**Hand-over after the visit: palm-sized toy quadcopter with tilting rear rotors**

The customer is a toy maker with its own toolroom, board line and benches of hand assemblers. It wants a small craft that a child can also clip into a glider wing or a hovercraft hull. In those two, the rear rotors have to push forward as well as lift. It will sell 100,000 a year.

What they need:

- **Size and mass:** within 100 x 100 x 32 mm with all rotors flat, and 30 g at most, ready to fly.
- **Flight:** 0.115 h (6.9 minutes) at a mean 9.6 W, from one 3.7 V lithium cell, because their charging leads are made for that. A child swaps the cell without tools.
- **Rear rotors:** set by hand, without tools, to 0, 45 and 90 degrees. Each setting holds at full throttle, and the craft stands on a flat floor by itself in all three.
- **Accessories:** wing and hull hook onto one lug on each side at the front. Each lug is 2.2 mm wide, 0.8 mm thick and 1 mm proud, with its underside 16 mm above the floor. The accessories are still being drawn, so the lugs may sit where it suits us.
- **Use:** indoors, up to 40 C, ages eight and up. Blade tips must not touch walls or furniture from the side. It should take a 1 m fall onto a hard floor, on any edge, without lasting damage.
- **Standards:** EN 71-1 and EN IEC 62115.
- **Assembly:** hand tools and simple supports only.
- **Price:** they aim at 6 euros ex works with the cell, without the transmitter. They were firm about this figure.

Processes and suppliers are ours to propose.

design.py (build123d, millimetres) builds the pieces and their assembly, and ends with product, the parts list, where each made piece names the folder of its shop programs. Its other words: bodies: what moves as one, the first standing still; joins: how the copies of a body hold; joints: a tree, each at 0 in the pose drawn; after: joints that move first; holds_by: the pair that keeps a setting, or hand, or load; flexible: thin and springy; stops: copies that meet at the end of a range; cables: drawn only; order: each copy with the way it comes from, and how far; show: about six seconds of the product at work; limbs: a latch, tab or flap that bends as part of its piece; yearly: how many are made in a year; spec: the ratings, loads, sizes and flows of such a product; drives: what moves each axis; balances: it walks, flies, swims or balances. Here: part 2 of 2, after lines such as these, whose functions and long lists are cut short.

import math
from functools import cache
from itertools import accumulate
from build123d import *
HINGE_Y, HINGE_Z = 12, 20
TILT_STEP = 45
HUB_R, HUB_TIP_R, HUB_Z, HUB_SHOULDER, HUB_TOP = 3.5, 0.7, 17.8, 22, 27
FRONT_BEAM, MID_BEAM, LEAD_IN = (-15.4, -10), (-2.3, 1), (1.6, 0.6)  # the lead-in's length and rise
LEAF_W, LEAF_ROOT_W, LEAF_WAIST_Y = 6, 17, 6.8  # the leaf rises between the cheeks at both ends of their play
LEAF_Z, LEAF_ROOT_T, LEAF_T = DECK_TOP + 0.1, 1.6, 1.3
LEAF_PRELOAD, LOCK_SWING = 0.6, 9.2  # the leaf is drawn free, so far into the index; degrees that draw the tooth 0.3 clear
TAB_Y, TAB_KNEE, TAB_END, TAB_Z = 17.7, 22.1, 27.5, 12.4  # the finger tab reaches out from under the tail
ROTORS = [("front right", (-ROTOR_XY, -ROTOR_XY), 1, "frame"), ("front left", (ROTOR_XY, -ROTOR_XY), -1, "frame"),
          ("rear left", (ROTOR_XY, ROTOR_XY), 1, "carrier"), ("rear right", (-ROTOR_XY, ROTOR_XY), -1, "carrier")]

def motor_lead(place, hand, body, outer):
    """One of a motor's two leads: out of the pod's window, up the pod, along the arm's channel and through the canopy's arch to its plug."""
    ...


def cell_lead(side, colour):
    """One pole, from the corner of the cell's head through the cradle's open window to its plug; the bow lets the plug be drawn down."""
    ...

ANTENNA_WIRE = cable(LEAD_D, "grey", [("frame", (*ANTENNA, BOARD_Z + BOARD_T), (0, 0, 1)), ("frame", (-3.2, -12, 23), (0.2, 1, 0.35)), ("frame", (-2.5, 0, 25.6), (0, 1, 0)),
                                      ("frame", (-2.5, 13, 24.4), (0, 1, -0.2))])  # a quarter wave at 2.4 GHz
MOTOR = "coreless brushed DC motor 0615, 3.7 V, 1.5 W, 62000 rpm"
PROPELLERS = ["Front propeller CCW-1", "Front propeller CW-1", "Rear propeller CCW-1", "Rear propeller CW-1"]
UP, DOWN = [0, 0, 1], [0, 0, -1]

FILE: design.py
product = {
    "name": "Air Genius mini toy quadcopter drone with tilting rear rotors",
    "yearly": 100000,
    "pieces": {
        # Frame and carrier are a tinted, clarified grade, as PC would not fill the thin rings
        "Main frame": {"folder": "main_frame", "material": "PP", "finish": "#3a3639 clear"},
        "Rear carrier": {"folder": "rear_carrier", "material": "PP", "finish": "#3a3639 clear"},
        "Hinge cap": {"folder": "hinge_cap", "material": "acetal (POM)", "finish": "black plastic"},
        "Tilt lock": {"folder": "tilt_lock", "material": "acetal (POM)", "finish": "black plastic", "flexible": True},
        "Canopy": {"folder": "canopy", "material": "ABS", "finish": "#c81e23 plastic"},
        "Front propeller CCW": {"folder": "propeller_ccw", "material": "PP", "finish": "#dcdce0 plastic"},
        "Front propeller CW": {"folder": "propeller_cw", "material": "PP", "finish": "#dcdce0 plastic"},
        "Rear propeller CCW": {"folder": "propeller_ccw", "material": "PP", "finish": "#b42223 plastic"},
        "Rear propeller CW": {"folder": "propeller_cw", "material": "PP", "finish": "#b42223 plastic"},
        "Flight board": {"folder": "flight_board", "material": "FR4", "finish": "green"},
        "Insulating film": {"folder": "insulating_film", "material": "PET", "finish": "black plastic"},
        "Motor can": {"bought": MOTOR, "material": "steel", "finish": "blackened steel", "grams": 1.4},
        "Motor rotor": {"bought": MOTOR, "material": "steel", "finish": "steel", "grams": 0.3},
        "Screw": {"bought": "TAPPING 1.4x5"},
        # The cell is taken out and charged by its USB lead; it has no thermistor
        "Cell": {"bought": "lithium polymer battery 851830, 3.7 V 0.36 Ah (1.33 Wh) 35C, with protection circuit (9 A trip), 8.5 x 18 x 32", "finish": "aluminium", "grams": 9.6},
        "Power socket": {"bought": "BT2.0 two-pin board socket, 9 A, 15 A in bursts", "material": "PA6", "finish": "black plastic", "grams": 0.2},
        "Cell plug": {"bought": "BT2.0 two-pin plug, side entry, 9 A, 15 A in bursts", "material": "PA6", "finish": "black plastic", "grams": 0.25},
        "Motor socket": {"bought": "JST ACH two-pin board socket BM02B-ACHSS, 2 A", "material": "PA6", "finish": "white plastic", "grams": 0.03},
        "Motor plug": {"bought": "JST ACH two-pin plug ACHR-02V-S, 2 A", "material": "PA6", "finish": "white plastic", "grams": 0.02},
    },
    "bodies": {
        "frame": ["Main frame-1"],
        "carrier": ["Rear carrier-1", "Motor can-3", "Motor can-4"],
        **{f"{name} rotor": [f"Motor rotor-{k + 1}", PROPELLERS[k]] for k, (name, *_) in enumerate(ROTORS)},
    },
    "joins": [
        *[[f"Motor can-{k + 1}", "Main frame-1" if k < 2 else "Rear carrier-1", "press"] for k in range(4)],
        *[[PROPELLERS[k], f"Motor rotor-{k + 1}", "press"] for k in range(4)],
        ["Canopy-1", "Main frame-1", "snap"],
        ["Cell-1", "Main frame-1", "snap"],
        ["Power socket-1", "Flight board-1", "solder"],
        *[[f"Motor socket-{k + 1}", "Flight board-1", "solder"] for k in range(4)],
        # The plugs are held by their contacts and friction latches, and parted by hand
        ["Cell plug-1", "Power socket-1", "press"],
        *[[f"Motor plug-{k + 1}", f"Motor socket-{k + 1}", "press"] for k in range(4)],
    ],
    "limbs": [{"name": "lock", "of": "Tilt lock-1", "box": [[-LEAF_ROOT_W / 2, MID_BEAM[1] + 0.1, TAB_Z - 1], [LEAF_ROOT_W / 2, TAB_END + 1, HINGE_Z]],
               "at": [0, MID_BEAM[1], LEAF_Z + LEAF_ROOT_T / 2], "axis": [-1, 0, 0], "range": [0, LOCK_SWING]}],
    "joints": [
        {"name": "tilt", "type": "hinge", "on": "frame", "moves": "carrier", "at": [0, HINGE_Y, HINGE_Z], "axis": [1, 0, 0], "range": [0, 2 * TILT_STEP],
         "after": {"lock": LOCK_SWING}, "holds_by": ["lock", "Rear carrier-1"]},
        *[{"name": name, "type": "hinge", "on": on, "moves": f"{name} rotor", "at": [*place, HUB_Z], "axis": [0, 0, hand]} for name, place, hand, on in ROTORS],
    ],
    "stops": [{"joint": "tilt", "at": 0, "between": ["Rear carrier-1", "Hinge cap-1"]}, {"joint": "tilt", "at": 2 * TILT_STEP, "between": ["Rear carrier-1", "Main frame-1"]}],
    # The motor's catalogue figures; its propeller holds it to 25,000 rpm at 0.32 mN m in a hover, and to 39,900 rpm at 0.82 mN m and 0.18 N of thrust at full throttle
    "drives": [{"joint": name, "by": [f"Motor can-{k + 1}", f"Motor rotor-{k + 1}"], "rated": 0.00026, "peak": 0.0023, "speed": 54800 * 6} for k, (name, *_) in enumerate(ROTORS)],
    "balances": True,
    # VBAT: the cell, 3.7 V, 2.6 A at a mean 9.6 W and 5.8 A at full throttle, by its 22 AWG red and black leads and the 9 A plug to J1; the cell gives 12.6 A.
    # +3V0: regulator U4 from VBAT, 3.0 V, 45 mA of 300, for controller U1, radio U2, gyroscope and accelerometer U3 and the three lights, all on the board.
    # Each motor, 1.46 A at full throttle: VBAT and a 5 A low-side MOSFET (Q1 to Q4) by its own pair of leads and 2 A plug to J2 to J5; the grey wire is the radio's antenna.
    # A motor takes up to 4.1 A as it starts or stalls. All four return through shunt R16: U1 holds their sum to 7 A, and stops them 0.2 s after the current shows a blocked rotor.
    # No brake, encoder or stop button: the controller also cuts the motors on signal loss or low voltage, and pulling the cell's plug isolates all.
    "cables": [*(motor_lead(place, hand, body, outer) for _, place, hand, body in ROTORS for outer in (False, True)),
               cell_lead(1, "red"), cell_lead(-1, "black"), ANTENNA_WIRE],
    "order": [
        {"put": ["Main frame-1"]},
        *[{"put": [f"Motor can-{k}", f"Motor rotor-{k}"], "from": UP, "travel": 25} for k in (1, 2)],
        {"put": ["Insulating film-1"], "from": UP, "travel": 15},
        {"put": ["Tilt lock-1"], "from": UP, "travel": 15},
        {"put": ["Screw-1", "Screw-2"], "from": UP, "travel": 10},
        {"group": "tail", "steps": [{"put": ["Rear carrier-1"]}, *[{"put": [f"Motor can-{k}", f"Motor rotor-{k}"], "from": UP, "travel": 25} for k in (3, 4)]]},
        {"put": ["@tail"], "from": UP, "travel": 25},
        {"put": ["Hinge cap-1"], "from": UP, "travel": 10},
        {"put": ["Screw-3", "Screw-4"], "from": UP, "travel": 10},
        {"group": "fitted board", "steps": [{"put": ["Flight board-1"]}, {"put": [f"Motor socket-{k + 1}" for k in range(4)], "from": UP, "travel": 5},
                                            {"put": ["Power socket-1"], "from": DOWN, "travel": 5}]},
        {"put": ["@fitted board"], "from": UP, "travel": 15},
        {"put": ["Screw-5", "Screw-6"], "from": UP, "travel": 10},
        {"put": [f"Motor plug-{k + 1}" for k in range(4)], "from": UP, "travel": 5},
        {"put": ["Canopy-1"], "from": UP, "travel": 15},
        {"put": PROPELLERS, "from": UP, "travel": 12},
        {"put": ["Cell-1"], "from": [0, -1, 0], "travel": 62},
        {"put": ["Cell plug-1"], "from": DOWN, "travel": 6},
    ],
    "show": [{"move": {name: 1440 for name, *_ in ROTORS}, "seconds": 1.6, "steady": True},
             {"move": {"lock": LOCK_SWING}, "seconds": 0.2}, {"move": {"tilt": TILT_STEP}, "seconds": 0.5}, {"move": {"lock": 0}, "seconds": 0.2},
             {"move": {name: 2160 for name, *_ in ROTORS[2:]}, "seconds": 0.8, "steady": True},
             {"move": {"lock": LOCK_SWING}, "seconds": 0.2}, {"move": {"tilt": 2 * TILT_STEP}, "seconds": 0.5}, {"move": {"lock": 0}, "seconds": 0.2},
             {"move": {name: 3240 for name, *_ in ROTORS}, "seconds": 1.2, "steady": True},
             {"move": {"lock": LOCK_SWING}, "seconds": 0.2}, {"move": {"tilt": 0}, "seconds": 0.7}, {"move": {"lock": 0}, "seconds": 0.2}],
    "spec": {"size": [90, 90, 28], "grams": 28.6, "volts": 3.7, "watts": 9.6, "run_hours": 0.115},
}
